Subject: Teaching robot for university labs

Hello,

We equip robotics courses and research groups, and need about 200 a year of a four-wheeled robot with an arm and a gripper. Students will write programs that run on the robot itself, on a PC-class computer with wireless. It works indoors on hard floors, in rooms up to 30 °C.

Over its wheels it may be at most 350 mm long and 370 mm wide. It must turn round in a 600 mm aisle with the arm drawn in, reach 0.4 m/s, climb a 1 in 12 ramp and pass over cable covers 30 mm high. One person lifts it onto a bench, so please keep it under 6.5 kg. It also carries 2.3 kg of our instruments on top.

The arm must hold 225 g straight out in front for as long as a student needs, at least 350 mm from its first joint. It should grip things up to 25 mm wide, and pick up anything 40 mm tall or more from the floor ahead of the wheels.

It must notice walls and glass doors on all four sides, from 0.3 to 1.2 m. It needs an emergency stop to ISO 13850 that a palm can strike from above; allow for a blow of 200 N.

A lesson block lasts 2.5 hours at an average draw of 50 W. Our chargers are for 12.8 V batteries and have 5.5 x 2.1 mm plugs. Students break things, so wheels and arm drives should be replaceable from the open market with hand tools.

The maker we have in mind has machining, sheet metal, welding and assembly under one roof, and regular suppliers for castings, mouldings, printed parts, rubber, electronics and surface treatment.

Kind regards

## Design

**What the numbers ask for**

I expect about 5.5 kg for the robot. With 2.3 kg on top and 225 g in the gripper, that is 8.0 kg, or 79 N. Four wheels share it at 20 N each. On an uneven floor a rigid chassis can rock onto two wheels, at 39 N each. The cargo's place at the lid's rear right moves the weight 25 mm toward the wheel below it, of the 165 mm from the middle, so I design each for 39 x 1.15 = 45 N. The other cases are the arm held out level, a stalled joint and the 200 N blow on the stop button.

**Turning in a 600 mm aisle**

Car-type steering with a 188 mm wheelbase and 30° of lock turns about a point 326 mm from the middle of the rear axle. With half the width added, the outer rear tyre alone sweeps a circle nearly 1 m across. Driving the two sides at different speeds turns the robot on the spot. Its tyres measure 308 x 330 mm overall, a 451 mm diagonal. With the upper arm swung back and the forearm upright, the arm stays inside that circle, so it fits. This also aims the arm, which then needs no turntable.

The price is scrubbing. At a friction of 0.8, each wheel needs about 0.8 x 20 N x 94/135 = 11 N, or 0.67 N·m at 60 mm radius. The rear right one, with 26 N under the cargo, needs 0.87 N·m. Each gearmotor gives 0.5 N·m continuously and 1.5 N·m at stall, so turns must be short. The ramp asks only 79/12/4 x 0.06 = 0.10 N·m a wheel, plus rolling drag. At 72 rpm, 120 mm wheels run at 0.45 m/s.

The wheels are model-truck items with a 12 mm hexagon, sold everywhere. Tyres and foam inserts give the only springing. The wheel's middle stands 29.5 mm beyond the start of the shaft's flat, so 45 N bends the shaft there with 1,330 N·mm. Scrubbing adds up to 36 N sideways at the tyre's foot, 60 mm below. Together that is about 3,500 N·mm on 19 mm³, or 185 MPa. The load reverses with each turn and the flat's end is a notch, so the steel's grade and fatigue limit have to be settled before release. I save an outboard bearing for now; shaft and gearbox need an endurance test, and the bearing must come in if either falls short.

**A low chassis, and a box above the tyres**

Motors and battery are the heavy items, so they go low. The 116 mm battery lies between the axles, 17.5 mm clear of the gearboxes at each end. That fills the chassis. The computer and power board need their own floor. The tyres stand only 210 mm apart, so I lift a 230 x 220 mm box over them on six 46 mm posts. Its underside is at 152 mm, 32 mm above the tyres.

Both are folded 1.5 mm 5052 aluminium. Moulded shells would need large tools for 200 sets a year. Steel of the same thickness is too heavy: the box's skin is about 268 cm³ before holes, 0.7 kg in aluminium and 2.1 kg in steel, which breaks the 6.5 kg limit. Laser cutting makes the openings at once. Folding asks for reliefs at the corners, inner radii of one thickness, and slots 1.2 mm longer than wide where bends stray. Clinched nuts, studs and standoffs give threads in thin sheet. The chassis is anodised black and the box powder-coated.

The instruments ride at the lid's rear right. Loose, they could slide off onto someone's feet, so four M4 nuts are clinched into the lid there, 124 x 32 mm apart, and a 400 mm hook-and-loop strap is screwed to two of them. No board hangs below the nuts, where a long screw could hit it.

**Seeing walls and glass**

Infrared alone may miss glass, and ultrasound alone may glance off a slanted wall. I pair them: three pairs on each long side and one on each end. The infrared units cover 20 to 150 cm.

**An arm that holds 225 g all day**

An arm on the chassis's nose would always stand before the forward rangers. On the lid it does so only while it reaches down. The shoulder axis is 252.5 mm up, the upper arm 163 mm long, and the fingertips are 242 mm from the elbow. Straight reach is 405 mm. With the upper arm level and the forearm down, the tips stop 10.5 mm above the floor, well ahead of the tyres.

Held out level, the load acts 392 mm from the shoulder: 2.2 N x 0.392 m = 0.87 N·m. The arm's own weight brings this to an estimated 1.6 N·m, and the elbow sees about 0.8 N·m. I rate a hobby servo at a third of its stall torque, so a 3 N·m servo holds 1 N·m for good. One does for the elbow. The shoulder needs two, one on each cheek of its fork, for 2.0 N·m. They must not fight, so both are programmable, centred in jig-drilled brackets and trimmed to equal current. The outer bracket's holes in the lid are oversize, and it is tightened last.

At the elbow, one cheek is screwed to the servo's horn and the other turns on a small ball bearing. The wrist only rolls, so a 0.12 N·m servo serves: it holds 2.2 N up to about 50 mm off its axis.

Leaning far back, the elbow would cover the stop button's edge, and a student's program or a power cut could put it there. A lug on the shoulder's fork therefore lands on a rubber buffer on the lid when the upper arm has swung 110° up from level. The elbow's fork then ends 49 mm in front of the button. Both shoulder servos are to have their own end points set 5° short of the buffer, so that no program leans on it; the model still lets them swing right to it. If they stalled there all the same, 6 N·m would press with 170 N, 36 mm behind the axis; lid and servo shafts need a test for that.

The links are 12.7 mm 6061 tubes, bonded to turned hubs. The upper tube's worst push is 18.4 N, 326 mm from the shoulder, where shoulder and elbow both stall (6 and 3 N·m). The upper tube's thinnest ring, 61 mm from the shoulder, then sees 4.9 N·m on 75 mm³, or 65 MPa. Forks and brackets are folded sheet, and beyond the shoulder brackets the arm's sheet joints share one pattern, four M2 screws on a 17 mm circle.

**Fingers that stay parallel**

Pivoting fingers are simpler, but they squeeze a round object out. I slide two fingers on a rail, with links from one servo horn. They open 33 mm at the root and 31.5 mm at the tips. At rated torque each presses with 5 to 11 N before friction: half of 0.12 N·m, over 12 to 5.4 mm of finger travel per radian. To hold 2.2 N between two pads at 5 N needs a friction of 0.22, which rubber gives.

Body and fingers are printed in nylon powder: hooks, grooves and pockets come without tools. Guiding faces have 0.3 mm of play, and the pads lean in 1.5° to stand square once it is taken up. The shoes could bind if dry, so they are greased.

**Stopping it from above**

A button that stands above the lid would meet the arm or the cargo. I sink it in a yellow well at the lid's rear left, head level with the lid. It opens the coil of a relay that feeds motors and servos, while the computer runs on. Releasing it starts nothing until the computer arms the relay again. The blow lands inside the wheelbase and cannot tip the robot. Four studs share it, at 50 N each. The rear left wheel then carries about 130 N, or some 200 MPa in its shaft, which a test must prove.

**Power, heat and leads**

A 12.8 V, 10 Ah lithium iron phosphate pack suits the chargers. Fuse, main switch and charging socket sit on the nose. A 50 mm fan draws air through the box; the computer's cooler runs about 15 W x 1.5 K/W = 23 K above that air.

The elbow, wrist and gripper leads run through the arm's tubes. The hubs' 8.4 mm bores pass a bare plug, whose 7.9 x 2.6 mm section has an 8.3 mm diagonal. Slit bushes follow, so a lead can be drawn out again with its plug on.

**Building and opening it**

The chassis comes first: motors on the sides, then ends, posts, battery floor, deck and wheels. The tray gets its boards and goes on the posts. The arm is built aside and screwed to the cover, which is wired on the bench. Four plugs on slack loops join cover to tray. A wheel comes off with one screw under its cap.

**Check against the brief**

The changes called for below are not yet in the model: it still has the 10 Ah pack, no brakes or balance springs on the arm, and no servo programmer or crimping pliers on its parts list.

- Size over wheels: met, 308 x 330 mm. Aisle: met, 451 mm with the arm upright.
- Mass: met by estimate, 5.5 kg, or 5.75 kg with the larger pack that the running time needs; to be weighed.
- Speed: met, 0.45 m/s. Ramp: met on torque. Cable covers: cleared, with 38 mm under the screw heads; climbing a steep 30 mm edge is to be tested.
- Turning with full cargo: short turns only; motor heating to be tested.
- Arm load: shoulder and elbow hold it by calculation, at about 80% of rating; a long hold, the wrist servo's plastic output and the fingers' friction are to be tested. Reach: met, 392 mm to the load's middle.
- Grip width: met, 31.5 mm. Floor pick-up: met, tips at 10.5 mm.
- Cargo of 2.3 kg: the lid's sag is to be tested. Fixings and strap hold the instruments off the stop button and under the arm's backward sweep, which passes 110 mm above the lid there. That leaves room for 110 x 85 mm, 100 mm tall; the instruments' size is to be asked.
- Sensing: infrared range met; glass to be tested. With one pair at each end, a table leg at a front corner can slip past, as can anything well below 180 mm.
- Emergency stop: colour, latching and reset follow ISO 13850; the circuit is to be assessed, and the 200 N blow tested. Access from above: the arm leaves it free, since the buffer keeps the elbow short of the button. Only the gripper can still pass over the button's edge, at least 250 mm up, which leaves room for a hand. Whether a flat palm pushes the level head far enough into its well to latch is to be tested; if not, the well must be shallower. The buffer is to be tested.
- Computer: met, a 3.5 inch single-board PC with a wireless card and two antennas.
- Running time: missed. 128 Wh / 50 W = 2.56 h, but only if a new pack is emptied. The computer shuts down at 12 V with some charge left; if four fifths of the pack is usable, it lasts 2.05 h. The usable share is to be tested. The pack must grow before release: at four fifths it takes 50 W x 2.5 h / 0.8 = 156 Wh, or 12.2 Ah. That adds about 0.25 kg, which raises the wheel loads above by 3%, and about a fifth more bulk. The pack goes in from below between the legs of the chassis ends, which stand 128 mm apart, and its strap already takes 121 mm. So legs, strap and the leads beside the gearboxes have to be laid out anew.
- Charger: plug and voltage met, for chargers of up to 3 A, the limit of the battery's charging port. Room at 30 °C: to be tested.
- Spares: met for wheels. Servos are standard sizes too, but a shoulder servo must be programmed to match its twin, and new wrist and gripper leads are cut and crimped. The servos' programmer, our settings and crimping pliers must therefore come with the robots, but aren't on the parts list yet; whether they pass as hand tools is to be asked.

Weak spots that stay open: the arm has no brake and sinks when power goes, also at a stop, so brakes or balance springs for both shoulder and elbow have to be worked out before release; the gearboxes carry the wheels without seals, so their endurance test must include floor dust; and one M3 set screw on each hub takes the motor's stall torque, which needs a test.

design.py (build123d, millimetres) builds the pieces and their assembly, and ends with product, the parts list, where each made piece names the folder of its shop programs. Its other words: bodies: what moves as one, the first standing still; joins: how the copies of a body hold; joints: a tree, each at 0 in the pose drawn; loops: pins that close a linkage; rolls: how it runs on the floor; cables: drawn only; order: each copy with the way it comes from, and how far; show: about six seconds of the product at work; along: threaded on before the wire is fixed; carries: the load of its use; yearly: how many are made in a year; spec: the ratings, loads, sizes and flows of such a product; drives: what moves each axis; tools: tool points with their payload. Part 1 of 3:

FILE: design.py
"""Four-wheeled skid-steer rover with a sensor box and a four-motion servo arm. The front is -x."""
from math import acos, atan2, cos, degrees, radians, sin, sqrt, tan

from build123d import *


FOOT = (Align.CENTER, Align.CENTER, Align.MIN)
HANG = (Align.CENTER, Align.CENTER, Align.MAX)
SIDES = (-1, 1)

# Sheet and holes; every bend has an inner radius of one thickness
SHEET, ARM_SHEET = 1.5, 2
BEND_R = SHEET
BEND_OUT = BEND_R + SHEET
RELIEF = 1.5
CLEAR = {2: 2.3, 2.5: 2.8, 3: 3.4, 4: 4.5}
PITCH = {1.6: 0.35, 2: 0.4, 2.5: 0.45, 3: 0.5, 4: 0.7}
TAP_DRILL = {1.6: 1.25, 2: 1.6, 2.5: 2.05, 3: 2.5, 4: 3.3}
CLINCH_HOLE = {2.5: 4.2, 3: 4.2, 4: 5.4}
CLINCH_BODY = {2.5: (6.3, 1.5), 3: (6.3, 1.5), 4: (7.9, 2)}
LEAD_IN = 0.4
POINT = tan(radians(31))  # a 118 degree drill's point, per mm of radius
GROMMET_LIP = 1
STRAY = 1.2  # slots are so much longer than wide, to take up what the bends stray
RISER_GROMMET, LID_GROMMET, LEAD_GROMMET = (16, 12), (12, 9), (4, 2.5)  # hole and bore; each is slit, and goes round its leads

# Model-truck wheels, bought ready glued; each has its axis along z and its outer side up
TYRE_R, TYRE_W, TYRE_WALL = 60, 60, 2
WHEELBASE = 188
TRACK = 270
LUGS, LUG_W, LUG_DEPTH = 22, 11.2, 2.4
LUG_FOOT_R, LUG_EDGE_R = 48, 52.5
BULGE_R, CROWN_Z = 44, 15.6
RIM_R, BEAD_R, BARREL_R = 33.3, 30, 27.3
BEAD_Z, RIM_LIP, RIM_WALL, RIM_FILLET = 24, 2, 2.4, 0.7
SPOKES, WINDOW_ANGLE, WINDOW_R = 5, 38, 14.5
DISH = [(BARREL_R, 19), (20.3, 14.5), (17, 12.8), (13.7, 12)]
NAVE_Z = DISH[-1][1]
WELL_R, WELL_Z = 7, 7
SOCKET_Z, SOCKET_DEPTH = 4.5, 7
CAP_R, CAP_H, CAP_EDGE = 8.4, 4.5, 0.9
CAP_WALL, CAP_SKIRT, CAP_SQUEEZE = 1.4, 4, 0.2  # a soft, barbed plug in the rim's well
INSERT_R, INSERT_BORE, INSERT_W = 55, 58, 40  # the bore is stretched over the rim
WHEEL_HEX = 12  # the 12 mm hexagon of model-car wheels
WHEEL_HUB_L, WHEEL_HUB_BORE, WHEEL_HUB_TAP, WHEEL_HUB_SCREW = 34, 16.5, 11, 8
SET_SCREW = (3, 4)
WHEEL_TURNS = {(-1, -1): -3, (1, -1): -9.5, (-1, 1): -7, (1, 1): -17}

# Gearmotor of the 37 mm class
GEARBOX_D, GEARBOX_L, MOTOR_D, MOTOR_L, ENCODER_L = 37, 24, 34.5, 31, 15
SHAFT_D, SHAFT_L, SHAFT_FLAT, SHAFT_DROP = 6, 22, 2.5, 7
BOSS_D, BOSS_L, MOTOR_PCD = 12, 6, 31
MOTOR_THREADS = [(MOTOR_PCD / 2 * cos(radians(a)), SHAFT_DROP + MOTOR_PCD / 2 * sin(radians(a))) for a in (60, 120, 240, 300, 0, 180)]
MOTOR_HOLES = MOTOR_THREADS[:4]

# Chassis
CHASSIS_L, CHASSIS_H, CHASSIS_CORNER = 247, 67, 14.5
CHASSIS_W, CHASSIS_FLANGE = 200, 20
CHASSIS_Z = 39
CHASSIS_MID, CHASSIS_TOP = CHASSIS_Z + CHASSIS_H / 2, CHASSIS_Z + CHASSIS_H
END_LEG_X, END_SCREW_Z = 64, 9
END_PLAY, END_CORNER_PLAY = 0.6, 0.7  # an end seats on the sides' top and upright flanges, and clears the others
PLATE_L, PLATE_W = 214, CHASSIS_W - 2 * CHASSIS_FLANGE - 1
PLATE_HOLES = [(i * 72, j * 68) for i in SIDES for j in SIDES]
BATTERY, BATTERY_SOCKET = (116, 128, 38), (18, 10, 6)
BATTERY_PAD, PAD_SQUEEZE, BATTERY_PLAY = (80, 50, 3), 1, 1
BATTERY_ROOM = (BATTERY[0] + 2 * BATTERY_PLAY, BATTERY[1] + 2 * BATTERY_PLAY, BATTERY[2] + BATTERY_PAD[2] - PAD_SQUEEZE)
STRAP_LEG, STRAP_FOOT, STRAP_TAB = 90, 12.5, (56, 12)
STRAP_STUDS = [(i * 32, j * 72.5) for i in SIDES for j in SIDES]
DRIVER, DRIVER_X, DRIVER_STANDOFF = (40, 84), 36, 6
DRIVER_SUPPLY_Y, DRIVER_MOTOR_Y = 3, 23
USB_SOCKET, USB_PLUG = (9, 8, 4), (25, 11, 8)  # mini USB, with a straight plug
BATTERY_LEAD_Y, RISER_Y = -38, 60
BATTERY_SOCKETS = [(0, BATTERY_LEAD_Y), (0, -BATTERY_LEAD_Y)]  # load and charging
RISERS = [(0, j * RISER_Y) for j in (-1, 0, 1)]
PANEL_AT = {"fuse": (20, -6.5), "jack": (-20, -6.5), "main": (0, 7.8)}  # on the chassis's nose, between the wheels
SWITCH_CUT, FUSE_HOLE, JACK_HOLE = (30, 11), 12.4, 8.4
TERMINALS = {"fuse": (3, 36), "jack": (1.5, 13), "main": (6, 22), "stop": (3, 30)}  # off the part's axis, and behind the panel

# Posts and sensor box
HEX = 7
POST_L, POST_PITCH = 46, 94
POST_Y, POST_TAP, POST_HOLE = 88, 10, 5
POST_STUD, POST_STUD_OUT = (4, 16), 7.5  # steel
POSTS = [(i * POST_PITCH, j * POST_Y) for i in (-1, 0, 1) for j in SIDES]
BOX_L, BOX_H = 230, 86
BOX_W, BOX_RETURN, BOX_GAP, TRAY_FLANGE = 220, 12, 0.6, 12
BOX_Z = CHASSIS_TOP + POST_L
BOX_TOP = BOX_Z + BOX_H
PILLAR_PITCH = 64
PILLAR_Y = {-1: 87, 0: 78, 1: 98}  # front, middle and rear pair, clear of the rangers' plugs and of the stop button's well
PILLARS = [(i * PILLAR_PITCH, j * y) for i, y in PILLAR_Y.items() for j in SIDES]
BACKING_T, BACKING_X, BACKING_W = 3, (-113, -53), 190
PILLAR_L = BOX_H - 2 * SHEET
SENSOR_PITCH, SENSOR_SHIFT = 74, -1.5
IR_Z, SONAR_Z = 209, 180.5
RANGER_SCREW = 2.5  # screws in the rangers' fixing holes
IR_BODY, IR_HOOD, IR_EAR, IR_GUSSET = (31, 13.6, 7.5), (12.6, 22.8), (7.6, 1.5), (3, 4.5)
IR_HOLES = 37  # as on the Sharp GP2Y0A02
IR_WINDOW, IR_NECK = (12, 7), 2.8  # behind the ranger: passes the lead's plug, and lets the lead up into its grommet
IR_PLUG, IR_PLUG_Z, IR_LEAD_UP = (8.5, 8, 6), 5, 10
SONAR_BOARD, SONAR_CAN, SONAR_GRILLE, SONAR_CONE = (26, 21, 2.4), (16, 12.5), 1, (13, 1.5)
SONAR_HOLES = [(9.5, 7.8), (-9.5, -7.8)]
SONAR_WINDOW, SONAR_PLUG = (10, 7), (8, 5, 6)
RANGER_HOLES = [(i * IR_HOLES / 2, IR_Z) for i in SIDES] + [(x, SONAR_Z + y) for x, y in SONAR_HOLES]
TIES = {"left": (10, -64), "servos": (-44, 2), "right": (10, 64)}  # looms under the lid
TIE_BORE, TIE_DROP, TIE_BASE, TIE_BAND = 8.5, 7, (16, 16, 1.5), (2.5, 1.1)
FAN, FAN_PITCH, FAN_AT = (50, 10), 40, (52, 195)  # draws the air out through the rear wall
FAN_HOLES = [(i * FAN_PITCH / 2, j * FAN_PITCH / 2) for i in SIDES for j in SIDES]
VENT, VENT_PITCH, INLET_AT = (44, 3), 5, (52, 210)  # the air comes in through the front wall
ANTENNA, ANTENNA_Y, ANTENNA_THREAD, ANTENNA_STEM = (9, 22), 84, 6, 7  # one on each end wall, level with the infrared rangers

STOP_AT = (PILLAR_PITCH, -46)
STOP_HEAD, STOP_THREAD, STOP_HOLE = (40, 20.6), 16, 16.4
STOP_KEY, STOP_KEYWAY = (1.5, 9.6, 2), (2, 10)  # width, reach from the axis and depth of the lug that takes the twist of releasing it
STOP_MOUTH, STOP_FLOOR, STOP_WALL, STOP_FILLET = 84, 60, 3, 5
STOP_CUT, STOP_LIP, STOP_FLANGE = 88, 87.4, 91  # the lid's hole, the lip that lines it, and the flange under it
STOP_PCD, STOP_LUG = 100, 12
STOP_STUDS = [(i * STOP_PCD / sqrt(8), j * STOP_PCD / sqrt(8)) for i in SIDES for j in SIDES]

# Fixings for instruments at the lid's rear right, clear of the boards below; the strap's width, and its height single and folded
CARGO_AT, CARGO_PITCH, CARGO_STRAP = (42, 76), (124, 32), (20, 1.5, 5.5)
CARGO_NUTS = [(CARGO_AT[0] + i * CARGO_PITCH[0] / 2, CARGO_AT[1] + j * CARGO_PITCH[1] / 2) for j in SIDES for i in SIDES]

# Boards, by centre and size: computer and power board stand on the box floor, the other two hang under the lid
PCB, BOARD_STANDOFF, BOARD_EDGE, BOARD_CORNER, BOARD_SPAN = 1.6, 8, 4, 2, 100
BOARD_Z = BOX_Z + BOARD_STANDOFF
COMPUTER_AT, COMPUTER = (-58, 0), (102, 146)  # 3.5 inch single-board format
SINK_AT, DRIVE_AT, DRIVE, DRIVE_POST = (-8, 12), (-2, -35), (51, 30, 1), 3.5  # mSATA card
SINK, SINK_BASE, SINK_H = 56, 5, 22
SINK_HOLES = [(i * 24, j * 24) for i in SIDES for j in SIDES]
DRIVE_HOLES = [(-22.5, j * 12) for j in SIDES]
PORTS = {-57: (12, 9), -32: (13, 11), 50: (14, 5)}  # mouths of the network, USB and display ports along the computer's front edge
PORT, PORT_OUT, PORT_WINDOW = (20, 16, 14), 3.5, (21, 17)
POWER_AT, POWER = (52, -14), (76, 132)
SENSING_AT, SENSING = (62, 30), (76, 50)
PULSER_AT, PULSER = (-14, 8), (76, 40)
COMPUTER_SOCKETS = {name: (36, y) for name, y in {"drive 2": -RISER_Y, "servos": -44, "cooler": -12, "supply": 12, "serial": 28, "fan": 44, "drive 1": RISER_Y}.items()}  # pin headers
WIRELESS_AT, WIRELESS = (-2, 54), (56, 24, 5)
POWER_SOCKETS = {"battery": (29, -52), "stop": (24, 12), "computer": (32, 24), "drive 1": (-24, 10), "drive 2": (-10, 10), "servos": (-31, -36), "link": (0, 40), "serial": (-22, 50),
                 "US front": (-12, 54), "US rear": (-4, 54), "IR front": (4, 54), "IR rear": (12, 54)}
SENSOR_SOCKET_PITCH, SENSOR_SOCKET_Y = 7, 18.5
SENSOR_SOCKETS = [(k - 3.5) * SENSOR_SOCKET_PITCH for k in range(6)]
SENSING_LINK, SENSING_MODULE = (31, 0), (-13, 0)
PULSER_PINS = [(2 - 5 * k, -11) for k in range(5)]
PULSER_SUPPLY = [(14, 11), (25, 11)]

# Standard-size servo: z along the output from the base, lead toward -x; ears on 47.8 x 10.2
SERVO_L, SERVO_W, SERVO_OFFSET = 40.5, 20, 10.3
SERVO_EAR_Z, SERVO_EAR_T, SERVO_EAR_L = 28, 2.5, 55
SERVO_SHOULDER, SERVO_DECK, SERVO_TOP = 34.5, 36, 38
SERVO_HOLES = [(SERVO_OFFSET + i * 47.8 / 2, j * 10.2 / 2) for i in SIDES for j in SIDES]
SERVO_LEAD = (SERVO_OFFSET - SERVO_L / 2 - 4.5, 0, 3.5)
SPLINE_D, SPLINE_TEETH, SPLINE_TOP = 5.76, 24, 42.5
HORN_D, HORN_T, HORN_TOP, HORN_HUB, HORN_SEAT = 25, 2.5, 45.5, 10, 44
HORN_FOOT, OUTPUT_TAP = SERVO_TOP + 0.5, 7.5
EAR_HOLE, EAR_SLEEVE = 4, (3.1, 3.95, 2.4)  # sleeves centre the shoulder servos on jig-drilled holes

PCD, PILOT = 17, 8
SPIGOT = (7.8, 1)  # centres a horn or the idler in a cheek
WIDE_PILOT = 10.7  # where the leads go through
PATTERN = [(PCD / 2 * i, PCD / 2 * j) for i, j in ((1, 0), (0, 1), (-1, 0), (0, -1))]
LINK_W = 25
SEAT = 14.5  # from a servo's axis to the face that its bracket stands on
SHOULDER = (-73.5, 0, BOX_TOP + SEAT)
UPPER_RISE, FORE_FALL, WRIST_ROLL = 30.4, 32.3, 41.5
SWING_BACK, SWING_LUG, SWING_BUFFER, SWING_GAP = 110, (42, 15), (12, 5), 0.2  # the upper arm swings so many degrees up from level, until its lug meets a buffer on the lid
FORK_REACH = 48.5
FORK_IN = 59.5  # leaves room to pass the horn's spigot
TUBE_D, TUBE_WALL, UPPER_TUBE, FORE_TUBE = 12.7, 0.9, 62, 92
HUB_T = 2
HUB_BORE, BUSH_BORE, HUB_PILOT, HUB_SPIGOT, HUB_SCREW = 8.4, 6.5, (10.4, 1.2), (11.24, 10), 5  # the bore passes a servo's plug
TUBE_SEAT, PEG, PEG_HOLE = (11.3, 10.5), (1.6, 2), 1.7  # the spigot is bonded in its seat, and two grub screws clock it
UPPER_L = 2 * (FORK_REACH + HUB_T) + UPPER_TUBE
ANGLE_LONG, ANGLE_HIGH = 24.5, 22.5
TAB_IN = SERVO_L / 2 + 0.35
BRACKET_L, BRACKET_DROP, BRACKET_BACK, BRACKET_PATTERN, BRACKET_NOSE = 61.5, 12, 6, 21.5, 33.5
STAND_L, STAND_RISE = 59.3, 9.7
STAND_DEPTH = 28
STAND_HOLES = [(SERVO_OFFSET + i * 24.5, z) for i in SIDES for z in (5, 18)]
FLOATING_HOLE = 4  # the outer shoulder bracket finds its place from its horn before it is screwed down
IDLER_D, IDLER_T, IDLER_LIP, BEARING = 24, 5, 6, (3, 10, 4)
PIVOT_SCREW = {"shoulder": 6, "thread": (2.5, 4), "head": (5, 2)}  # the bearing finds its place along the shoulder
IDLER_SEAT = BEARING[1] - 0.01  # N7
SERVO_Y = HORN_TOP - FORK_IN / 2
OUTER_SERVO_Y = FORK_IN / 2 + ARM_SHEET + HORN_TOP
FORE_Y = SERVO_Y - BRACKET_PATTERN
FORE_START = 2 * SERVO_OFFSET + ANGLE_LONG
FORE_END = FORE_START + 2 * HUB_T + FORE_TUBE
WRIST_BASE = FORE_END + ANGLE_LONG - BRACKET_PATTERN
TUBE_UP = SEAT + ANGLE_HIGH
LID_GROMMETS = [(-45, 21), (-45, OUTER_SERVO_Y - SERVO_LEAD[2])]

# Only bare plugs pass the tubes: the extension leads' sockets are tied in the open, two in the elbow's fork and one under the lid
LEAD_PLUG, LEAD_SOCKET = (14, 7.9, 2.6), (22, 10.2, 3.9)  # the three-pin 2.54 mm servo connector
PLUG_IN, PLUG_KEY, LATCH, LATCH_BARB = 8, 0.8, (1.5, 3), 0.5
COUPLING_L = LEAD_SOCKET[0] + LEAD_PLUG[0] - PLUG_IN
SOCKET_TAIL = 3  # stands out beyond its tie
FORK_MOUNT_Y, FORK_MOUNT_H = 19.5, 12.7
LID_MOUNT_AT, LID_MOUNT_H = (-68, -26), TIE_DROP - BACKING_T

# Gripper: x along the slide, y toward the fingertips, z toward the horn
GRIP_L, GRIP_LOW, GRIP_HIGH, GRIP_ROOF = 68, -8.5, 7.5, 2.5
GRIP_ROOM, GRIP_BACK, GRIP_FRONT = SERVO_W / 2 + 0.3, 14.4, 13.8
GRIP_SERVO_Z, GRIP_HORN_D, GRIP_HORN_TOP = -32, 26, 47.8
ARM_HORN = (21, 2)  # length and thickness of the wrist's two-arm horn
GRIP_AT = WRIST_BASE + HORN_TOP + GRIP_ROOM + 0.1
RAIL_T, RAIL_H = 1.5, 2
PLAY, FREE = 0.3, 0.5  # PLAY on each printed face that guides a finger, FREE on the others
HOOK_IN = SERVO_W / 2 + FREE  # the fingers' hooks pass the servo's side
GUIDE_Z, GUIDE_DEPTH = (1, 3.5), 1.8  # a groove just under the rail's top edge makes a narrow guide near the links
FINGER_H, FINGER_W, FINGER_TIP, FINGER_KNEE, FINGER_END, FINGER_WALL = 21, 11.5, 3, 18.5, 42, 2.7
PAD = (26, 20, 3)
TOE_IN, SQUEEZE = 1.5, 1.8  # degrees that a pad leans in, to stand square once its shoe has taken up the play; and how far the links go on after the pads meet
SHOE, SHOE_T = (-1.5, 20.5), 1.8  # the finger's slide, longer than the finger is wide so that it can't cock
OPENING, FULL_OPENING = 21, 33
CRANK, LINK_L, LINK_KNEE, LINK_WIDTH, LINK_T = 10.5, 18.5, 7.2, 5.2, 2
FINGER_PIN, TONGUE_R = 10.3, 3.8  # from the pad's face to the link's pivot
TONGUE_TAIL = (9.5, 5.5)  # the tongue's round end: its reach behind the pivot, and its width
LINK_SCREW = {"shoulder": LINK_T + 0.2, "thread": (2, 2), "head": (4.5, 1)}  # a shoulder screw from below holds each end of a link
SHOULDER_D, LINK_HOLE = 3, 3.1
LINK_Z = GRIP_SERVO_Z + GRIP_HORN_TOP - HORN_T - LINK_T - 0.1
HEAD_WAY = (9, 4, 14.5, 9.4)  # a step in the finger, out to x, between two y and down to z, lets the crank's screw heads pass


def crank_angle(opening):
    """The gripper horn's angle from the slide for an opening between the pads."""
    reach = opening / 2 + FINGER_PIN
    return degrees(acos((reach**2 + CRANK**2 - LINK_L**2) / (2 * reach * CRANK)))


def corners(size):
    """A board's four fixing holes."""
    return [(i * (size[0] / 2 - BOARD_EDGE), j * (size[1] / 2 - BOARD_EDGE)) for i in SIDES for j in SIDES]


def supports(size):
    """One of the maker's boards has two more holes if it is long."""
    return corners(size) + [(i * (size[0] / 2 - BOARD_EDGE), 0) for i in SIDES if size[1] > BOARD_SPAN]


def frame(origin, z, x=None):
    return Plane(origin=origin, z_dir=z, x_dir=x).location


# Sketches that several pieces share


def profile(*points):
    """A closed outline of (radius, z) points, ready to revolve about z."""
    with BuildSketch(Plane.XZ) as sketch:
        with BuildLine():
            Polyline(*points, close=True)
        make_face()
    return sketch.sketch


def flange(at, out, up, width, height):
    """Section of a right-angle flange, to be extruded by its width. at: the middle of the line where the bend starts, on the outer face."""
    with BuildSketch() as sketch:
        with BuildLine():
            RadiusArc((0, 0), (BEND_OUT, BEND_OUT), -BEND_OUT)
            Polyline((BEND_OUT, BEND_OUT), (BEND_OUT, height), (BEND_R, height), (BEND_R, BEND_OUT))
            RadiusArc((BEND_R, BEND_OUT), (0, SHEET), BEND_R)
            Line((0, SHEET), (0, 0))
        make_face()
    along = Vector(out).cross(Vector(up))
    return Plane(Vector(at) - along * width / 2, x_dir=out, z_dir=along) * sketch.sketch


def strip(plane, *points, thickness=SHEET):
    """Section of a bent strip along the middle of its thickness."""
    with BuildSketch(plane) as sketch:
        with BuildLine():
            FilletPolyline(*points, radius=1.5 * thickness)
        trace(line_width=thickness)
    return sketch.sketch


def holes(plane, points, d):
    with BuildSketch(plane) as sketch:
        with Locations(*points):
            Circle(d / 2)
    return sketch.sketch


def slots(plane, points, d):
    with BuildSketch(plane) as sketch:
        with Locations(*points):
            SlotOverall(d + STRAY, d)
    return sketch.sketch


def hexagon(plane, across):
    with BuildSketch(plane) as sketch:
        RegularPolygon(across / 2, 6, major_radius=False)
    return sketch.sketch


def spline(z):
    with BuildSketch(Plane.XY.offset(z)) as sketch:
        Polygon(*[Vector(SPLINE_D / 2 - 0.25 * (k % 2), 0).rotate(Axis.Z, 180 * k / SPLINE_TEETH) for k in range(2 * SPLINE_TEETH)], align=None)
    return sketch.sketch


def joint_face(plane, screw, pilot=PILOT):
    """The pilot hole and four screw holes of an arm joint."""
    with BuildSketch(plane) as sketch:
        Circle(pilot / 2)
        with Locations(*PATTERN):
            Circle(screw / 2)
    return sketch.sketch


def round_end(plane):
    """The two corners that are cut away to round a strip's end, which lies toward +x."""
    with BuildSketch(plane) as sketch:
        Rectangle(LINK_W, LINK_W + 2, align=(Align.MIN, Align.CENTER))
        Circle(LINK_W / 2, mode=Mode.SUBTRACT)
    return sketch.sketch


def tapped_end(z, way, depth):
    """Section of a blind M4 hole that enters at z, with its lead-in and drill point."""
    r, core, drilled = 2, TAP_DRILL[4] / 2, depth + 3 * PITCH[4]
    return profile(*[(a, z + way * b) for a, b in [(0, 0), (r + 0.2, 0), (r, 0.2), (r, depth), (core, depth), (core, drilled), (0, drilled + core * POINT)]])


def sensor_cutouts(plane, places):
    """Fixing holes and wire ways for ranger pairs; the plane's y is height above the box's underside."""
    with BuildSketch(plane) as sketch:
        for x in places:
            with Locations((x, -BOX_Z)):
                with Locations(*RANGER_HOLES):
                    Circle(CLINCH_HOLE[RANGER_SCREW] / 2)
                with Locations((0, IR_Z)):
                    RectangleRounded(*IR_WINDOW, 1)
                    Rectangle(IR_NECK, IR_LEAD_UP, align=(Align.CENTER, Align.MIN))
                with Locations((0, IR_Z + IR_LEAD_UP)):
                    Circle(LEAD_GROMMET[0] / 2)
                with Locations((0, SONAR_Z)):
                    RectangleRounded(*SONAR_WINDOW, 1)
    return sketch.sketch


# Wheels


def carcass(inset):
    """Section of the tyre's body, from the bead seat out to a line that lies inset under its skin."""
    bead, crown, round_r = BEAD_Z - inset, TYRE_R - LUG_DEPTH - inset, TYRE_R - LUG_DEPTH - BULGE_R - inset
    heel = BULGE_R - sqrt(round_r**2 - (bead - CROWN_Z) ** 2)
    with BuildSketch(Plane.XZ) as sketch:
        with BuildLine():
            Polyline((heel, -bead), (BEAD_R, -bead), (BEAD_R, bead), (heel, bead))
            for side in SIDES:
                ThreePointArc((heel, side * bead), (BULGE_R, side * (CROWN_Z + round_r)), (crown, side * CROWN_Z))
            Line((crown, CROWN_Z), (crown, -CROWN_Z))
        make_face()
    return sketch.sketch


def tread_block(outline, sipe=False):
    """One block of the tread: the tread's skin, cut to an outline seen from outside the tyre."""
    edge = TYRE_W / 2
    with BuildPart() as block:
        with BuildSketch(Plane.XZ):
            with BuildLine():
                Polyline((LUG_EDGE_R, -edge), (LUG_FOOT_R, -edge), (LUG_FOOT_R, edge), (LUG_EDGE_R, edge))
                for side in SIDES:
                    TangentArc((TYRE_R, side * CROWN_Z), (LUG_EDGE_R, side * edge), tangent=(0, side))
                Line((TYRE_R, CROWN_Z), (TYRE_R, -CROWN_Z))
            make_face()
        revolve(axis=Axis.Z)
        revolve(carcass(TYRE_WALL / 2), Axis.Z, mode=Mode.SUBTRACT)
        with BuildSketch(Plane.YZ):
            Polygon(*outline, align=None)
        extrude(amount=TYRE_R + 1, dir=(1, 0, 0), mode=Mode.INTERSECT)
        if sipe:
            with Locations((LUG_EDGE_R - 2, 0, BEAD_Z - 1)):
                Box(12, 1, 12, align=(Align.MIN, Align.CENTER, Align.MIN), mode=Mode.SUBTRACT)
    return block.part


def make_tyre():
    half, step = LUG_W / 2, 360 / LUGS
    shoulder = tread_block([(-half, 16.5), (half, 18.5), (half, 31), (-half, 31)], sipe=True)
    middle = tread_block([(-6.5, 7), (1, 5.8), (6.5, 8.5), (6.5, 13), (0, 14.8), (-6.5, 13.5)])
    centre = tread_block([(-6.5, -3.5), (2, -4), (6.5, -1), (6.5, 3.5), (-2, 4), (-6.5, 1)])
    row = [centre] + [Rot(flip, 0, 0) * Rot(0, 0, turn) * block for flip in (0, 180) for turn, block in ((step / 4, shoulder), (-step / 4, middle))]
    with BuildPart() as tyre:
        revolve(carcass(0), Axis.Z)
        revolve(carcass(TYRE_WALL), Axis.Z, mode=Mode.SUBTRACT)
        with PolarLocations(0, LUGS, start_angle=-step / 4):
            add(row)
    return tyre.part


def make_tyre_insert():
    with BuildPart() as insert:
        Cylinder(INSERT_R, INSERT_W)
        Cylinder(INSERT_BORE / 2, INSERT_W, mode=Mode.SUBTRACT)
    return insert.part


def make_rim():
    top, draft = BEAD_Z + RIM_LIP, tan(radians(1))
    under = [(r, z - RIM_WALL) for r, z in DISH]
    well_out, nave_r = WELL_R + RIM_WALL, WHEEL_HEX / 2 + 3
    mouth = SOCKET_Z - SOCKET_DEPTH
    with BuildPart() as rim:
        with BuildSketch(Plane.XZ):
            with BuildLine():
                Polyline(DISH[-1], (WELL_R + LEAD_IN, NAVE_Z), (WELL_R, NAVE_Z - LEAD_IN), (WELL_R, WELL_Z), (CLEAR[4] / 2, WELL_Z), (CLEAR[4] / 2, mouth),
                         (nave_r - 0.2, mouth), (nave_r, SOCKET_Z), (well_out, under[-1][1]), under[-1])
                ThreePointArc(*under[:0:-1])
                Polyline(under[1], under[0], (BARREL_R + (top + under[0][1]) * draft, -top), (RIM_R, -top), (RIM_R, -BEAD_Z - 0.2), (BEAD_R, -BEAD_Z), (BEAD_R, BEAD_Z), (RIM_R, BEAD_Z + 0.2),
                         (RIM_R, top - 0.6), (RIM_R - 1.5, top - 0.6), (RIM_R - 1.7, top), (BEAD_R, top))
                RadiusArc((BEAD_R, top), (BARREL_R + 0.2, top - 2.5), -2.6)
                Polyline((BARREL_R + 0.2, top - 2.5), DISH[0], DISH[1])
                ThreePointArc(*DISH[1:])
            make_face()
            notches = [(WELL_R, WELL_Z), (well_out, under[-1][1]), (BEAD_R, BEAD_Z), (BEAD_R, -BEAD_Z)]
            fillet([vertices().sort_by_distance(corner)[0] for corner in notches], RIM_FILLET)
        revolve(axis=Axis.Z)
        with BuildSketch():
            Circle(BARREL_R - 0.2)
            Circle(WINDOW_R, mode=Mode.SUBTRACT)
            with PolarLocations(0, SPOKES):
                Polygon((0, 0), *[Vector(RIM_R, 0).rotate(Axis.Z, side * WINDOW_ANGLE / 2) for side in SIDES], align=None, mode=Mode.INTERSECT)
            fillet(vertices(), 1)
        extrude(amount=top, mode=Mode.SUBTRACT)
        extrude(hexagon(Plane.XY.offset(SOCKET_Z), WHEEL_HEX + 0.15), -SOCKET_DEPTH, mode=Mode.SUBTRACT)
        chamfer(faces().filter_by(Plane.XY).filter_by_position(Axis.Z, mouth - 0.01, mouth + 0.01)[0].inner_wires()[0].edges(), LEAD_IN)
    return rim.part


def make_wheel_cap():
    skirt, barb, bore = WELL_R + CAP_SQUEEZE, WELL_R + 2 * CAP_SQUEEZE, WELL_R - CAP_WALL
    ball = (CAP_R**2 + (CAP_H - CAP_EDGE) ** 2) / (2 * (CAP_H - CAP_EDGE))
    eaves = CAP_H - ball + sqrt((ball - CAP_WALL) ** 2 - bore**2)
    with BuildPart() as cap:
        with BuildSketch(Plane.XZ):
            with BuildLine():
                RadiusArc((0, CAP_H), (CAP_R, CAP_EDGE), ball)
                Polyline((CAP_R, CAP_EDGE), (CAP_R, 0), (skirt, 0), (skirt, -2.6), (barb, -2.6), (barb, -2.9), (skirt - LEAD_IN, -CAP_SKIRT), (bore + 0.1, -CAP_SKIRT), (bore, eaves))
                RadiusArc((bore, eaves), (0, CAP_H - CAP_WALL), CAP_WALL - ball)
                Line((0, CAP_H - CAP_WALL), (0, CAP_H))
            make_face()
        revolve(axis=Axis.Z)
    return cap.part


def make_wheel_hub():
    r, drilled, core = SHAFT_D / 2, SHAFT_D / 2 - 0.1, TAP_DRILL[4] / 2
    corner, flat, floor = WHEEL_HEX / sqrt(3), WHEEL_HEX / 2 - 0.2, WHEEL_HUB_BORE + 1
    with BuildPart() as hub:
        extrude(hexagon(Plane.XY, WHEEL_HEX), WHEEL_HUB_L)
        revolve(profile((r + LEAD_IN, 0), (flat, 0), (corner + 0.2, corner + 0.2 - flat), (corner + 0.2, WHEEL_HUB_L - corner - 0.2 + flat), (flat, WHEEL_HUB_L), (2.2, WHEEL_HUB_L), (2, WHEEL_HUB_L - 0.2),
                        (2, WHEEL_HUB_L - WHEEL_HUB_TAP), (core, WHEEL_HUB_L - WHEEL_HUB_TAP), (core, floor + (drilled - core) * POINT), (drilled, floor), (drilled, WHEEL_HUB_BORE), (r, WHEEL_HUB_BORE), (r, LEAD_IN)),
                Axis.Z, mode=Mode.INTERSECT)
        extrude(holes(Plane.XZ, [(0, WHEEL_HUB_SCREW)], SET_SCREW[0]), -WHEEL_HEX, mode=Mode.SUBTRACT)
    return hub.part


# Chassis


def chassis_outline(inset):
    """Corners of the chassis seen from the side, about its middle, a distance inside its skin."""
    x, z, cut = CHASSIS_L / 2 - inset, CHASSIS_H / 2 - inset, CHASSIS_CORNER - inset * (2 - sqrt(2))
    return [(x - cut, -z), (x, cut - z), (x, z - cut), (x - cut, z), (cut - x, z), (-x, z - cut), (-x, cut - z), (cut - x, -z)]


def make_chassis_side():
    """The web lies on z = 0 with y up; the flanges stand inward."""
    web = [Vector(p) for p in chassis_outline(BEND_OUT)]
    axle = TYRE_R - CHASSIS_MID
    with BuildPart() as side:
        with BuildSketch():
            Polygon(*web, align=None)
            with Locations(*[(i * WHEELBASE / 2, axle) for i in SIDES]):
                Circle(BOSS_D / 2 + 0.15, mode=Mode.SUBTRACT)
                with Locations(*MOTOR_HOLES):
                    Circle(CLEAR[3] / 2, mode=Mode.SUBTRACT)
        extrude(amount=SHEET)
        for a, b in zip(web, web[1:] + web[:1]):
            width = (b - a).length - RELIEF
            extrude(flange((a + b) / 2, (b - a).normalized().rotate(Axis.Z, -90), (0, 0, 1), width, CHASSIS_FLANGE), width)
        row = CHASSIS_W / 2 - POST_Y
        extrude(slots(Plane.XZ, [(i * POST_PITCH, row) for i in SIDES], CLEAR[4]), -CHASSIS_H, mode=Mode.SUBTRACT)
        extrude(holes(Plane.XZ, [(0, row)], CLINCH_HOLE[4]), -CHASSIS_H, mode=Mode.SUBTRACT)
        extrude(slots(Plane.YZ, [(i * END_SCREW_Z, row) for i in SIDES], CLEAR[3]), CHASSIS_L, both=True, mode=Mode.SUBTRACT)
    return side.part


def chassis_end():
    x, top, cut = CHASSIS_L / 2 - 1.5 * SHEET, CHASSIS_H / 2 - 1.5 * SHEET, CHASSIS_CORNER - 1.5 * SHEET * (2 - sqrt(2)) + END_CORNER_PLAY
    bottom = END_PLAY - top
    width = CHASSIS_W - 2 * BEND_OUT - 1
    with BuildPart() as end:
        extrude(strip(Plane.XZ.offset(-width / 2), (END_LEG_X, bottom), (x - cut, bottom), (x, bottom + cut), (x, top - cut), (x - cut, top), (END_LEG_X, top)), width, dir=(0, -1, 0))
        extrude(holes(Plane.XY, PLATE_HOLES[2:], CLINCH_HOLE[3]), CHASSIS_H, both=True, mode=Mode.SUBTRACT)
        extrude(holes(Plane.XY, POSTS[4:], CLINCH_HOLE[4]), CHASSIS_H, mode=Mode.SUBTRACT)
        extrude(holes(Plane.YZ, [(j * POST_Y, k * END_SCREW_Z) for j in SIDES for k in SIDES], CLINCH_HOLE[3]), CHASSIS_L, mode=Mode.SUBTRACT)
    return end.part


def make_chassis_front():
    with BuildPart() as front:
        add(chassis_end())
        with BuildSketch(Plane.YZ):
            with Locations(PANEL_AT["main"]):
                Rectangle(*SWITCH_CUT)
            for name, d in (("fuse", FUSE_HOLE), ("jack", JACK_HOLE)):
                with Locations(PANEL_AT[name]):
                    Circle(d / 2)
        extrude(amount=CHASSIS_L, mode=Mode.SUBTRACT)
    return front.part


def make_chassis_rear():
    return chassis_end()


def chassis_plate(points, d):
    with BuildPart() as plate:
        with BuildSketch():
            RectangleRounded(PLATE_L, PLATE_W, 2)
            with Locations(*PLATE_HOLES):
                SlotOverall(CLEAR[3] + STRAY, CLEAR[3], mode=Mode.SUBTRACT)
            with Locations(*points):
                Circle(d / 2, mode=Mode.SUBTRACT)
        extrude(amount=SHEET)
    return plate.part


def make_chassis_deck():
    return chassis_plate(RISERS, RISER_GROMMET[0])


def make_chassis_floor():
    return chassis_plate(STRAP_STUDS, 3)


def make_battery_strap():  # holds the battery and carries the motor controllers
    x, y, z = BATTERY_ROOM[0] / 2 - BEND_R, BATTERY_ROOM[1] / 2 - BEND_R, BATTERY_ROOM[2]
    leg, foot = BATTERY_ROOM[1] / 2 + SHEET / 2, BATTERY_ROOM[1] / 2 + SHEET + STRAP_FOOT
    with BuildPart() as strap:
        hat = [(-foot, SHEET / 2), (-leg, SHEET / 2), (-leg, z + SHEET / 2), (leg, z + SHEET / 2), (leg, SHEET / 2), (foot, SHEET / 2)]
        extrude(strip(Plane.YZ.offset(-STRAP_LEG / 2), *hat), STRAP_LEG, dir=(1, 0, 0))
        with BuildSketch(Plane.XY.offset(z)):
            RectangleRounded(2 * x, 2 * (y - RELIEF), 3)
        extrude(amount=SHEET)
        for i in SIDES:
            extrude(flange((i * x, 0, z + SHEET), (i, 0, 0), (0, 0, -1), *STRAP_TAB), STRAP_TAB[0])
        extrude(holes(Plane.XY, STRAP_STUDS, CLEAR[3]), SHEET, mode=Mode.SUBTRACT)
        extrude(holes(Plane.XY.offset(z), DRIVER_HOLES, CLINCH_HOLE[3]), SHEET, mode=Mode.SUBTRACT)
        with BuildSketch(Plane.XY.offset(z)):
            with Locations(*BATTERY_SOCKETS):
                RectangleRounded(BATTERY_SOCKET[0] + 4, BATTERY_SOCKET[1] + 4, 2)
        extrude(amount=SHEET, mode=Mode.SUBTRACT)
    return strap.part


def make_battery_pad():
    with BuildPart() as pad:
        with BuildSketch():
            RectangleRounded(*BATTERY_PAD[:2], 3)
        extrude(amount=BATTERY_PAD[2])
    return pad.part


def hex_blank(length):
    """Section that breaks the corners at both ends of a length of hexagon bar."""
    flat, corner = HEX / 2 - 0.1, HEX / sqrt(3) + 0.1
    return profile((0, 0), (flat, 0), (corner, corner - flat), (corner, length - corner + flat), (flat, length), (0, length))


def pillar(length):  # tapped M4 at both ends
    with BuildPart() as bar:
        extrude(hexagon(Plane.XY, HEX), length)
        revolve(hex_blank(length), Axis.Z, mode=Mode.INTERSECT)
        revolve(tapped_end(0, 1, POST_TAP), Axis.Z, mode=Mode.SUBTRACT)
        revolve(tapped_end(length, -1, POST_TAP), Axis.Z, mode=Mode.SUBTRACT)
    return bar.part


def make_post():
    return pillar(POST_L)


def make_pillar():
    return pillar(PILLAR_L)


def make_front_pillar():
    return pillar(PILLAR_L - BACKING_T)


# Sensor box


def make_box_tray():
    x, y = BOX_L / 2 - BEND_OUT, BOX_W / 2 - SHEET - BOX_GAP - BEND_OUT
    wall = BOX_W - 2 * (BOX_RETURN + BOX_GAP)
    with BuildPart() as tray:
        with BuildSketch():
            Rectangle(2 * x, 2 * y)
            for points, d in ((PILLARS, CLEAR[4]), (FLOOR_STANDOFFS, CLINCH_HOLE[3]), (RISERS, RISER_GROMMET[0])):
                with Locations(*points):
                    Circle(d / 2, mode=Mode.SUBTRACT)
            with Locations(*POSTS):
                SlotOverall(POST_HOLE + STRAY, POST_HOLE, mode=Mode.SUBTRACT)
        extrude(amount=SHEET)
        for i in SIDES:
            extrude(flange((0, i * y, 0), (0, i, 0), (0, 0, 1), 2 * (x - RELIEF), TRAY_FLANGE), 2 * (x - RELIEF))
            extrude(flange((i * x, 0, 0), (i, 0, 0), (0, 0, 1), wall, BOX_H - SHEET - BOX_GAP), wall)
            extrude(sensor_cutouts(Plane((i * BOX_L / 2, 0, 0), x_dir=(0, i, 0), z_dir=(i, 0, 0)), [0]), -SHEET, mode=Mode.SUBTRACT)
        with BuildSketch(Plane((-BOX_L / 2, 0, -BOX_Z), x_dir=(0, 1, 0), z_dir=(1, 0, 0))):  # air inlet and the computer's ports
            with Locations((0, INLET_AT[1])), GridLocations(2 * INLET_AT[0], VENT_PITCH + 1, 2, 6):
                SlotOverall(*VENT)
            with Locations(*[(y, BOARD_Z + PCB + PORT[2] / 2) for y in PORTS]):
                RectangleRounded(*PORT_WINDOW, 1)
        extrude(amount=SHEET, mode=Mode.SUBTRACT)
        with BuildSketch(Plane((BOX_L / 2, FAN_AT[0], FAN_AT[1] - BOX_Z), x_dir=(0, 1, 0), z_dir=(1, 0, 0))):  # the fan's grille and studs
            for k in range(-4, 5):
                with Locations((0, k * VENT_PITCH)):
                    SlotOverall(round(2 * sqrt((FAN[0] / 2 - 1) ** 2 - (k * VENT_PITCH) ** 2)), VENT[1])
            with Locations(*FAN_HOLES):
                Circle(3 / 2)
        extrude(amount=-SHEET, mode=Mode.SUBTRACT)
        extrude(holes(Plane.YZ, [(ANTENNA_Y, IR_Z - BOX_Z)], ANTENNA_THREAD + 0.4), BOX_L, both=True, mode=Mode.SUBTRACT)
    return tray.part


def make_box_cover():
    x, y, top = BOX_L / 2 - BEND_OUT, BOX_W / 2 - BEND_OUT, BOX_H
    corner = BOX_H - BEND_OUT - 0.8
    with BuildPart() as cover:
        with BuildSketch(Plane.XY.offset(top)):
            Rectangle(2 * x, 2 * y)
            RectangleRounded(BOX_L, 2 * (y - RELIEF), 1)
            for points, d in ((PILLARS, CLEAR[4]), (LID_HOLES[:4], CLEAR[3]), (LID_HOLES[4:], FLOATING_HOLE), (LID_GROMMETS, LID_GROMMET[0]), (LID_STANDOFFS, CLINCH_HOLE[3]), (CARGO_NUTS, CLINCH_HOLE[4])):
                with Locations(*points):
                    Circle(d / 2, mode=Mode.SUBTRACT)
            with Locations(STOP_AT):  # the stop button's well and its studs
                Circle(STOP_CUT / 2, mode=Mode.SUBTRACT)
                with Locations(*STOP_STUDS):
                    Circle(3 / 2, mode=Mode.SUBTRACT)
        extrude(amount=-SHEET)
        for j in SIDES:
            extrude(flange((0, j * y, top), (0, j, 0), (0, 0, -1), 2 * x, BOX_H), 2 * x)
            for i in SIDES:
                extrude(flange((i * x, j * BOX_W / 2, corner / 2), (i, 0, 0), (0, -j, 0), corner, BOX_RETURN), corner)
            places = [-j * (SENSOR_SHIFT + k * SENSOR_PITCH) for k in (-1, 0, 1)]
            extrude(sensor_cutouts(Plane((0, j * BOX_W / 2, 0), x_dir=(-j, 0, 0), z_dir=(0, j, 0)), places), -SHEET, mode=Mode.SUBTRACT)
    return cover.part


def make_stop_well():  # yellow behind the red button, as ISO 13850 asks
    """The lip's top lies on z = 0, level with the lid."""
    mouth, floor, lip, rim, depth = STOP_MOUTH / 2, STOP_FLOOR / 2, STOP_LIP / 2, STOP_FLANGE / 2, STOP_HEAD[1]
    under, bottom = -SHEET - STOP_WALL, -depth - STOP_WALL
    with BuildPart() as well:
        revolve(profile((0, 0), (lip - LEAD_IN, 0), (lip, -LEAD_IN), (lip, -SHEET), (rim, -SHEET), (rim, under), (rim - STOP_WALL, under), (floor + STOP_WALL / 2, bottom), (0, bottom)), Axis.Z)
        with BuildSketch(Plane.XY.offset(under)):
            with PolarLocations(0, 2, start_angle=45, angular_range=180):
                SlotCenterToCenter(STOP_PCD, STOP_LUG)
            with Locations(*STOP_STUDS):
                Circle(CLEAR[3] / 2, mode=Mode.SUBTRACT)
        extrude(amount=STOP_WALL)
        with BuildSketch(Plane.XZ):
            Polygon((0, 0), (0, -depth), (floor, -depth), (mouth, 0), align=None)
            fillet(vertices().sort_by_distance((floor, -depth))[0], STOP_FILLET)
        revolve(axis=Axis.Z, mode=Mode.SUBTRACT)
        with BuildSketch():
            Circle(STOP_HOLE / 2)
            Rectangle(*STOP_KEYWAY, align=(Align.CENTER, Align.MIN))
        extrude(amount=bottom, mode=Mode.SUBTRACT)
    return well.part


def make_backing_plate():
    with BuildPart() as plate:
        with BuildSketch():
            with Locations((sum(BACKING_X) / 2, 0)):
                RectangleRounded(BACKING_X[1] - BACKING_X[0], BACKING_W, 5)
            for points, d in ((PILLARS[:2], CLEAR[4]), (LID_HOLES[:4], CLEAR[3]), (LID_HOLES[4:], FLOATING_HOLE)):
                with Locations(*points):
                    Circle(d / 2, mode=Mode.SUBTRACT)
        extrude(amount=BACKING_T)
    return plate.part


def bare_board(size, fixing=corners):
    with BuildPart() as board:
        with BuildSketch():
            RectangleRounded(*size, BOARD_CORNER)
            with Locations(*fixing(size)):
                Circle(3.2 / 2, mode=Mode.SUBTRACT)
        extrude(amount=PCB)
    return board.part


def make_power_board():
    return bare_board(POWER, supports)


def make_sensor_board():
    return bare_board(SENSING, supports)


# Arm. The servo brackets are drawn in the servo's own coordinates.


def make_shoulder_bracket():
    front, width = SERVO_EAR_Z - BEND_OUT, STAND_L / 2 - TAB_IN
    base = Plane((0, SEAT, 0), x_dir=(1, 0, 0), z_dir=(0, -1, 0))
    with BuildPart() as bracket:
        with BuildSketch(base) as plan:
            with Locations((SERVO_OFFSET, front)):
                Rectangle(STAND_L, STAND_DEPTH - BEND_OUT, align=(Align.CENTER, Align.MAX))
            fillet(plan.vertices().group_by(Axis.Y)[0], 2)
            with Locations(*STAND_HOLES):
                Circle(CLINCH_HOLE[3] / 2, mode=Mode.SUBTRACT)
        extrude(amount=SHEET)
        for i in SIDES:
            extrude(flange((SERVO_OFFSET + i * (TAB_IN + width / 2), SEAT, front), (0, 0, 1), (0, -1, 0), width, SEAT + STAND_RISE), width)
        extrude(holes(Plane.XY.offset(SERVO_EAR_Z), SERVO_HOLES, EAR_SLEEVE[0]), -SHEET, mode=Mode.SUBTRACT)
    return bracket.part


def make_servo_bracket():
    front, back, width = SERVO_EAR_Z - BEND_OUT, BEND_OUT - BRACKET_BACK, BRACKET_L / 2 - TAB_IN
    base = Plane((SERVO_OFFSET, SHEET - SEAT, 0), x_dir=(1, 0, 0), z_dir=(0, -1, 0))
    with BuildPart() as bracket:
        with BuildSketch(base) as plan:
            with Locations((0, back)):
                Rectangle(BRACKET_L, front - back, align=(Align.CENTER, Align.MIN))
                Rectangle(2 * (TAB_IN - RELIEF), BRACKET_NOSE - back, align=(Align.CENTER, Align.MIN))
            fillet(plan.vertices().group_by(Axis.Y)[0] + plan.vertices().group_by(Axis.Y)[-1], 2)
            with Locations((0, front)), GridLocations(2 * TAB_IN - RELIEF, 0, 2, 1):
                Circle(RELIEF / 2, mode=Mode.SUBTRACT)
        extrude(amount=SHEET)
        extrude(flange((SERVO_OFFSET, -SEAT, back), (0, 0, -1), (0, 1, 0), 2 * TAB_IN, SEAT + BRACKET_DROP), 2 * TAB_IN)
        for i in SIDES:
            extrude(flange((SERVO_OFFSET + i * (TAB_IN + width / 2), -SEAT, front), (0, 0, 1), (0, 1, 0), width, SEAT + BRACKET_DROP), width)
            extrude(joint_face(base.shift_origin(base.from_local_coords((i * SERVO_OFFSET, BRACKET_PATTERN))), CLEAR[2]), SHEET, mode=Mode.SUBTRACT)
        extrude(holes(Plane.XY.offset(SERVO_EAR_Z), SERVO_HOLES, CLEAR[3]), -SHEET, mode=Mode.SUBTRACT)
        extrude(holes(Plane.XY.offset(-BRACKET_BACK), [(0, 0), (2 * SERVO_OFFSET, 0)], CLINCH_HOLE[2.5]), SHEET, mode=Mode.SUBTRACT)
    return bracket.part


def make_fork():
    """The joint's axis is y; the web lies toward -x."""
    web, cheek, tip = ARM_SHEET / 2 - FORK_REACH, (FORK_IN + ARM_SHEET) / 2, LINK_W / 2 + 1
    with BuildPart() as fork:
        extrude(strip(Plane.XY.offset(-LINK_W / 2), (tip, -cheek), (web, -cheek), (web, cheek), (tip, cheek), thickness=ARM_SHEET), LINK_W, dir=(0, 0, 1))
        extrude(round_end(Plane.XZ), FORK_IN, both=True, mode=Mode.SUBTRACT)
        extrude(joint_face(Plane.XZ, CLEAR[2]), FORK_IN, both=True, mode=Mode.SUBTRACT)
        extrude(joint_face(Plane.YZ.offset(-FORK_REACH), CLEAR[2], WIDE_PILOT), ARM_SHEET, mode=Mode.SUBTRACT)
    return fork.part


def make_swing_stop():
    """The shoulder's axis is z, and the upper arm lies toward -x. The lug is level when the arm has swung right back."""
    length, width = SWING_LUG
    middle = Vector(length / 2, width / 2 + SWING_BUFFER[1] + SWING_GAP - SEAT).rotate(Axis.Z, SWING_BACK)
    with BuildPart() as stop:
        with BuildSketch():
            Circle(LINK_W / 2)
            with Locations((middle.X, middle.Y)):
                RectangleRounded(length, width, 2, rotation=SWING_BACK)
        extrude(amount=ARM_SHEET)
        extrude(joint_face(Plane.XY, CLEAR[2]), ARM_SHEET, mode=Mode.SUBTRACT)
    return stop.part


def make_angle_bracket():
    """The outer faces lie on z = 0 and x = 0."""
    mid, tip = ARM_SHEET / 2, LINK_W / 2 + 1
    foot = Plane((ANGLE_LONG, 0, 0))
    upright = Plane((0, 0, ANGLE_HIGH), x_dir=(0, 0, 1), z_dir=(1, 0, 0))
    with BuildPart() as angle:
        extrude(strip(Plane.XZ.offset(-LINK_W / 2), (ANGLE_LONG + tip, mid), (mid, mid), (mid, ANGLE_HIGH + tip), thickness=ARM_SHEET), LINK_W, dir=(0, -1, 0))
        for face, screw, pilot in ((foot, CLEAR[2], PILOT), (upright, 2, WIDE_PILOT)):
            extrude(round_end(face), ARM_SHEET, dir=face.z_dir, mode=Mode.SUBTRACT)
            extrude(joint_face(face, screw, pilot), ARM_SHEET, mode=Mode.SUBTRACT)
    return angle.part


def tube_hub(screw):
    """The flange's outer face lies on z = 0 and the spigot points up."""
    bore, pilot, spigot, top = HUB_BORE / 2, HUB_PILOT[0] / 2, HUB_SPIGOT[0] / 2, HUB_T + HUB_SPIGOT[1]
    with BuildPart() as hub:
        revolve(profile((bore + 0.2, -HUB_PILOT[1]), (pilot - 0.3, -HUB_PILOT[1]), (pilot, 0.3 - HUB_PILOT[1]), (pilot, 0), (LINK_W / 2, 0), (LINK_W / 2, HUB_T), (spigot, HUB_T), (spigot, top - LEAD_IN),
                        (spigot - LEAD_IN, top), (bore + 0.2, top), (bore, top - 0.2), (bore, 0.2 - HUB_PILOT[1])), Axis.Z)
        extrude(holes(Plane.XY, PATTERN, screw), HUB_T, mode=Mode.SUBTRACT)
        extrude(holes(Plane.YZ, [(0, HUB_T + HUB_SCREW)], PEG[0]), TUBE_D, both=True, mode=Mode.SUBTRACT)  # cross screws
    return hub.part


def make_upper_hub():
    return tube_hub(2)


def make_forearm_hub():
    return tube_hub(CLEAR[2])


def link_tube(length):
    outside, bore, seat, depth = TUBE_D / 2, TUBE_D / 2 - TUBE_WALL, TUBE_SEAT[0] / 2, TUBE_SEAT[1]
    end = [(outside, 0), (seat + 0.3, 0), (seat, 0.3), (seat, depth), (bore, depth)]
    with BuildPart() as tube:
        revolve(profile(*end, *[(r, length - z) for r, z in end[::-1]]), Axis.Z)
        extrude(holes(Plane.YZ, [(0, HUB_SCREW), (0, length - HUB_SCREW)], PEG_HOLE), TUBE_D, both=True, mode=Mode.SUBTRACT)  # cross screws
    return tube.part


def make_upper_tube():
    return link_tube(UPPER_TUBE)


def make_forearm_tube():
    return link_tube(FORE_TUBE)


def make_idler_disc():  # the seat for a 623 ball bearing opens toward the servo, and the spigot stands in the cheek
    seat, lip, rim, spigot, top = IDLER_SEAT / 2, IDLER_LIP / 2, IDLER_D / 2, SPIGOT[0] / 2, IDLER_T + SPIGOT[1]
    with BuildPart() as disc:
        revolve(profile((seat + 0.3, 0), (rim - 0.3, 0), (rim, 0.3), (rim, IDLER_T), (spigot, IDLER_T), (spigot, top - 0.3), (spigot - 0.3, top), (lip, top), (lip, BEARING[2]), (seat, BEARING[2]), (seat, 0.3)), Axis.Z)
        extrude(holes(Plane.XY, PATTERN, 2), IDLER_T, mode=Mode.SUBTRACT)
    return disc.part

# Gripper


def make_gripper_body():
    ceiling, ear_top = GRIP_HIGH - GRIP_ROOF, GRIP_SERVO_Z + SERVO_EAR_Z + SERVO_EAR_T
    rail, groove, haunch = GRIP_FRONT - RAIL_T, HOOK_IN - FREE, 1.8
    ear_x = -SERVO_HOLES[0][0]
    with BuildPart() as body:
        with BuildSketch(Plane.YZ.offset(-GRIP_L / 2)):
            Polygon((-GRIP_BACK, GRIP_LOW), (-GRIP_ROOM, GRIP_LOW), (-GRIP_ROOM, ceiling), (GRIP_ROOM - haunch, ceiling), (GRIP_ROOM, ceiling - haunch),
                    (GRIP_ROOM, GRIP_LOW + RAIL_H), (rail, GRIP_LOW + RAIL_H), (rail, GRIP_LOW), (GRIP_FRONT, GRIP_LOW),
                    (GRIP_FRONT, GRIP_HIGH), (rail, GRIP_HIGH), (rail, GRIP_HIGH - RAIL_H), (groove, GRIP_HIGH - RAIL_H), (groove, GRIP_HIGH), (-GRIP_BACK, GRIP_HIGH), align=None)
            with Locations((GRIP_FRONT, GUIDE_Z[0])):
                Rectangle(GUIDE_DEPTH, GUIDE_Z[1] - GUIDE_Z[0], align=(Align.MAX, Align.MIN), mode=Mode.SUBTRACT)
        extrude(amount=GRIP_L, dir=(1, 0, 0))
        with BuildSketch(Plane.XY.offset(ear_top)):  # seats for the servo's ear
            with Locations((ear_x + 0.4, 0)), GridLocations(0, GRIP_ROOM + 2.4, 1, 2):
                Rectangle(6.4, GRIP_ROOM - 2.4)
        extrude(amount=ceiling - ear_top)
        extrude(holes(Plane.XY.offset(ear_top), [(ear_x, y) for _, y in SERVO_HOLES[:2]], 2.3), 7.8, mode=Mode.SUBTRACT)
        with BuildSketch(Plane.XY.offset(ceiling)):
            Circle(7.4)
            SlotCenterToCenter(OPENING + 2 * FINGER_PIN, LINK_SCREW["head"][0] + 0.7)  # the finger screws go in through it
        extrude(amount=GRIP_ROOF, mode=Mode.SUBTRACT)
        back = Plane.XZ.offset(GRIP_BACK)
        with BuildSketch(Plane.XZ.offset(GRIP_ROOM)):  # pocket for the wrist horn
            SlotOverall(ARM_HORN[0] + 0.3, HORN_HUB - 2 + 0.3)
            Circle(HORN_HUB / 2 + 0.15)
        extrude(amount=ARM_HORN[1] + 0.1, mode=Mode.SUBTRACT)
        extrude(holes(back, [(0, 0)], HORN_HUB + 0.3), GRIP_ROOM - GRIP_BACK, mode=Mode.SUBTRACT)
        extrude(holes(back, PATTERN[::2], CLEAR[2]), GRIP_ROOM - GRIP_BACK, mode=Mode.SUBTRACT)
        extrude(holes(Plane.XZ, [(0, 0)], 5.5), -GRIP_FRONT, mode=Mode.SUBTRACT)  # way for the horn screw and its driver
    return body.part


def make_right_finger():
    """The gripping face starts on x = 0."""
    root, high, pin, floor = GRIP_FRONT + PLAY, FINGER_H / 2, FINGER_PIN - PAD[2], GRIP_HIGH + PLAY
    hook_out, hook_in, rib = GRIP_FRONT - RAIL_T - PLAY, HOOK_IN, GRIP_FRONT - GUIDE_DEPTH + FREE
    toe = (FINGER_END - root) * tan(radians(TOE_IN))
    with BuildPart() as finger:
        with BuildSketch(Plane.XY.offset(-high)):
            Polygon((0, root), (FINGER_W, root), (FINGER_W, FINGER_KNEE), (FINGER_TIP, FINGER_END), (-toe, FINGER_END), align=None)
        extrude(amount=FINGER_H)
        with Locations((FINGER_WALL, root + 2, 0)):
            Box(FINGER_W, FINGER_END - root - 5.5, FINGER_H - 2 * FINGER_WALL, align=(Align.MIN, Align.MIN, Align.CENTER), mode=Mode.SUBTRACT)
        with BuildSketch(Plane.YZ.offset(SHOE[0])):  # the shoe hooks over both edges of the rail, and its rib runs in the groove
            upper = [(root + SHOE_T, high), (hook_in, high), (hook_in, GRIP_HIGH - RAIL_H + FREE), (hook_out, GRIP_HIGH - RAIL_H + FREE), (hook_out, floor), (root, floor)]
            guide = [(root, GUIDE_Z[1] - PLAY), (rib, GUIDE_Z[1] - PLAY), (rib, GUIDE_Z[0] + FREE), (root, GUIDE_Z[0] + FREE)]
            lower = [(root, GRIP_LOW - FREE), (hook_out, GRIP_LOW - FREE), (hook_out, GRIP_LOW + RAIL_H - FREE), (hook_in, GRIP_LOW + RAIL_H - FREE), (hook_in, -high), (root + SHOE_T, -high)]
            Polygon(*upper, *guide, *lower, align=None)
        extrude(amount=SHOE[1] - SHOE[0], dir=(1, 0, 0))
        with BuildSketch(Plane.XY.offset(floor)):  # tongue for the link
            Polygon((pin - TONGUE_R, 0), (pin + TONGUE_R, 0), (FINGER_W + 2, hook_in), (0, hook_in), align=None)
        extrude(amount=high - floor)
        with BuildSketch(Plane.XY.offset(floor)):  # its round end, low enough for the crank's screw heads
            with Locations((pin, -TONGUE_TAIL[0] / 2)):
                SlotOverall(*TONGUE_TAIL, rotation=90)
        extrude(amount=HEAD_WAY[3] - floor)
        with Locations((pin, 0, floor)):
            Cylinder(TONGUE_R, LINK_Z - PLAY - floor, align=FOOT)
            Cylinder((SHOULDER_D + PLAY) / 2, FINGER_H, align=FOOT, mode=Mode.SUBTRACT)
            Cylinder(LINK_SCREW["head"][0] / 2 + PLAY, LINK_Z - LINK_SCREW["shoulder"] + PLAY - floor, align=FOOT, mode=Mode.SUBTRACT)
        with Locations((HEAD_WAY[0], HEAD_WAY[1], HEAD_WAY[3])):
            Box(FINGER_W, HEAD_WAY[2] - HEAD_WAY[1], 2, align=(Align.MAX, Align.MIN, Align.MIN), mode=Mode.SUBTRACT)
    return finger.part


def make_left_finger():
    with BuildPart() as finger:
        add(mirror(make_right_finger(), Plane.YZ, mode=Mode.PRIVATE))
    return finger.part


def make_finger_pad():
    with BuildPart() as pad:
        with BuildSketch():
            RectangleRounded(*PAD[:2], 1)
        extrude(amount=PAD[2])
    return pad.part


def make_gripper_link():
    """The crank's screw stands at the origin; the knee passes round the horn's hub when the fingers close."""
    knee = (LINK_L / 2, LINK_KNEE)
    with BuildPart() as link:
        with BuildSketch():
            with BuildLine():
                FilletPolyline((0, 0), knee, (LINK_L, 0), radius=LINK_WIDTH)
            trace(line_width=LINK_WIDTH)
            with Locations((0, 0), (LINK_L, 0)):
                Circle(LINK_WIDTH / 2)
            Circle(LINK_HOLE / 2, mode=Mode.SUBTRACT)
            with Locations((LINK_L, 0)):
                Circle(2 / 2, mode=Mode.SUBTRACT)
        extrude(amount=LINK_T)
    return link.part
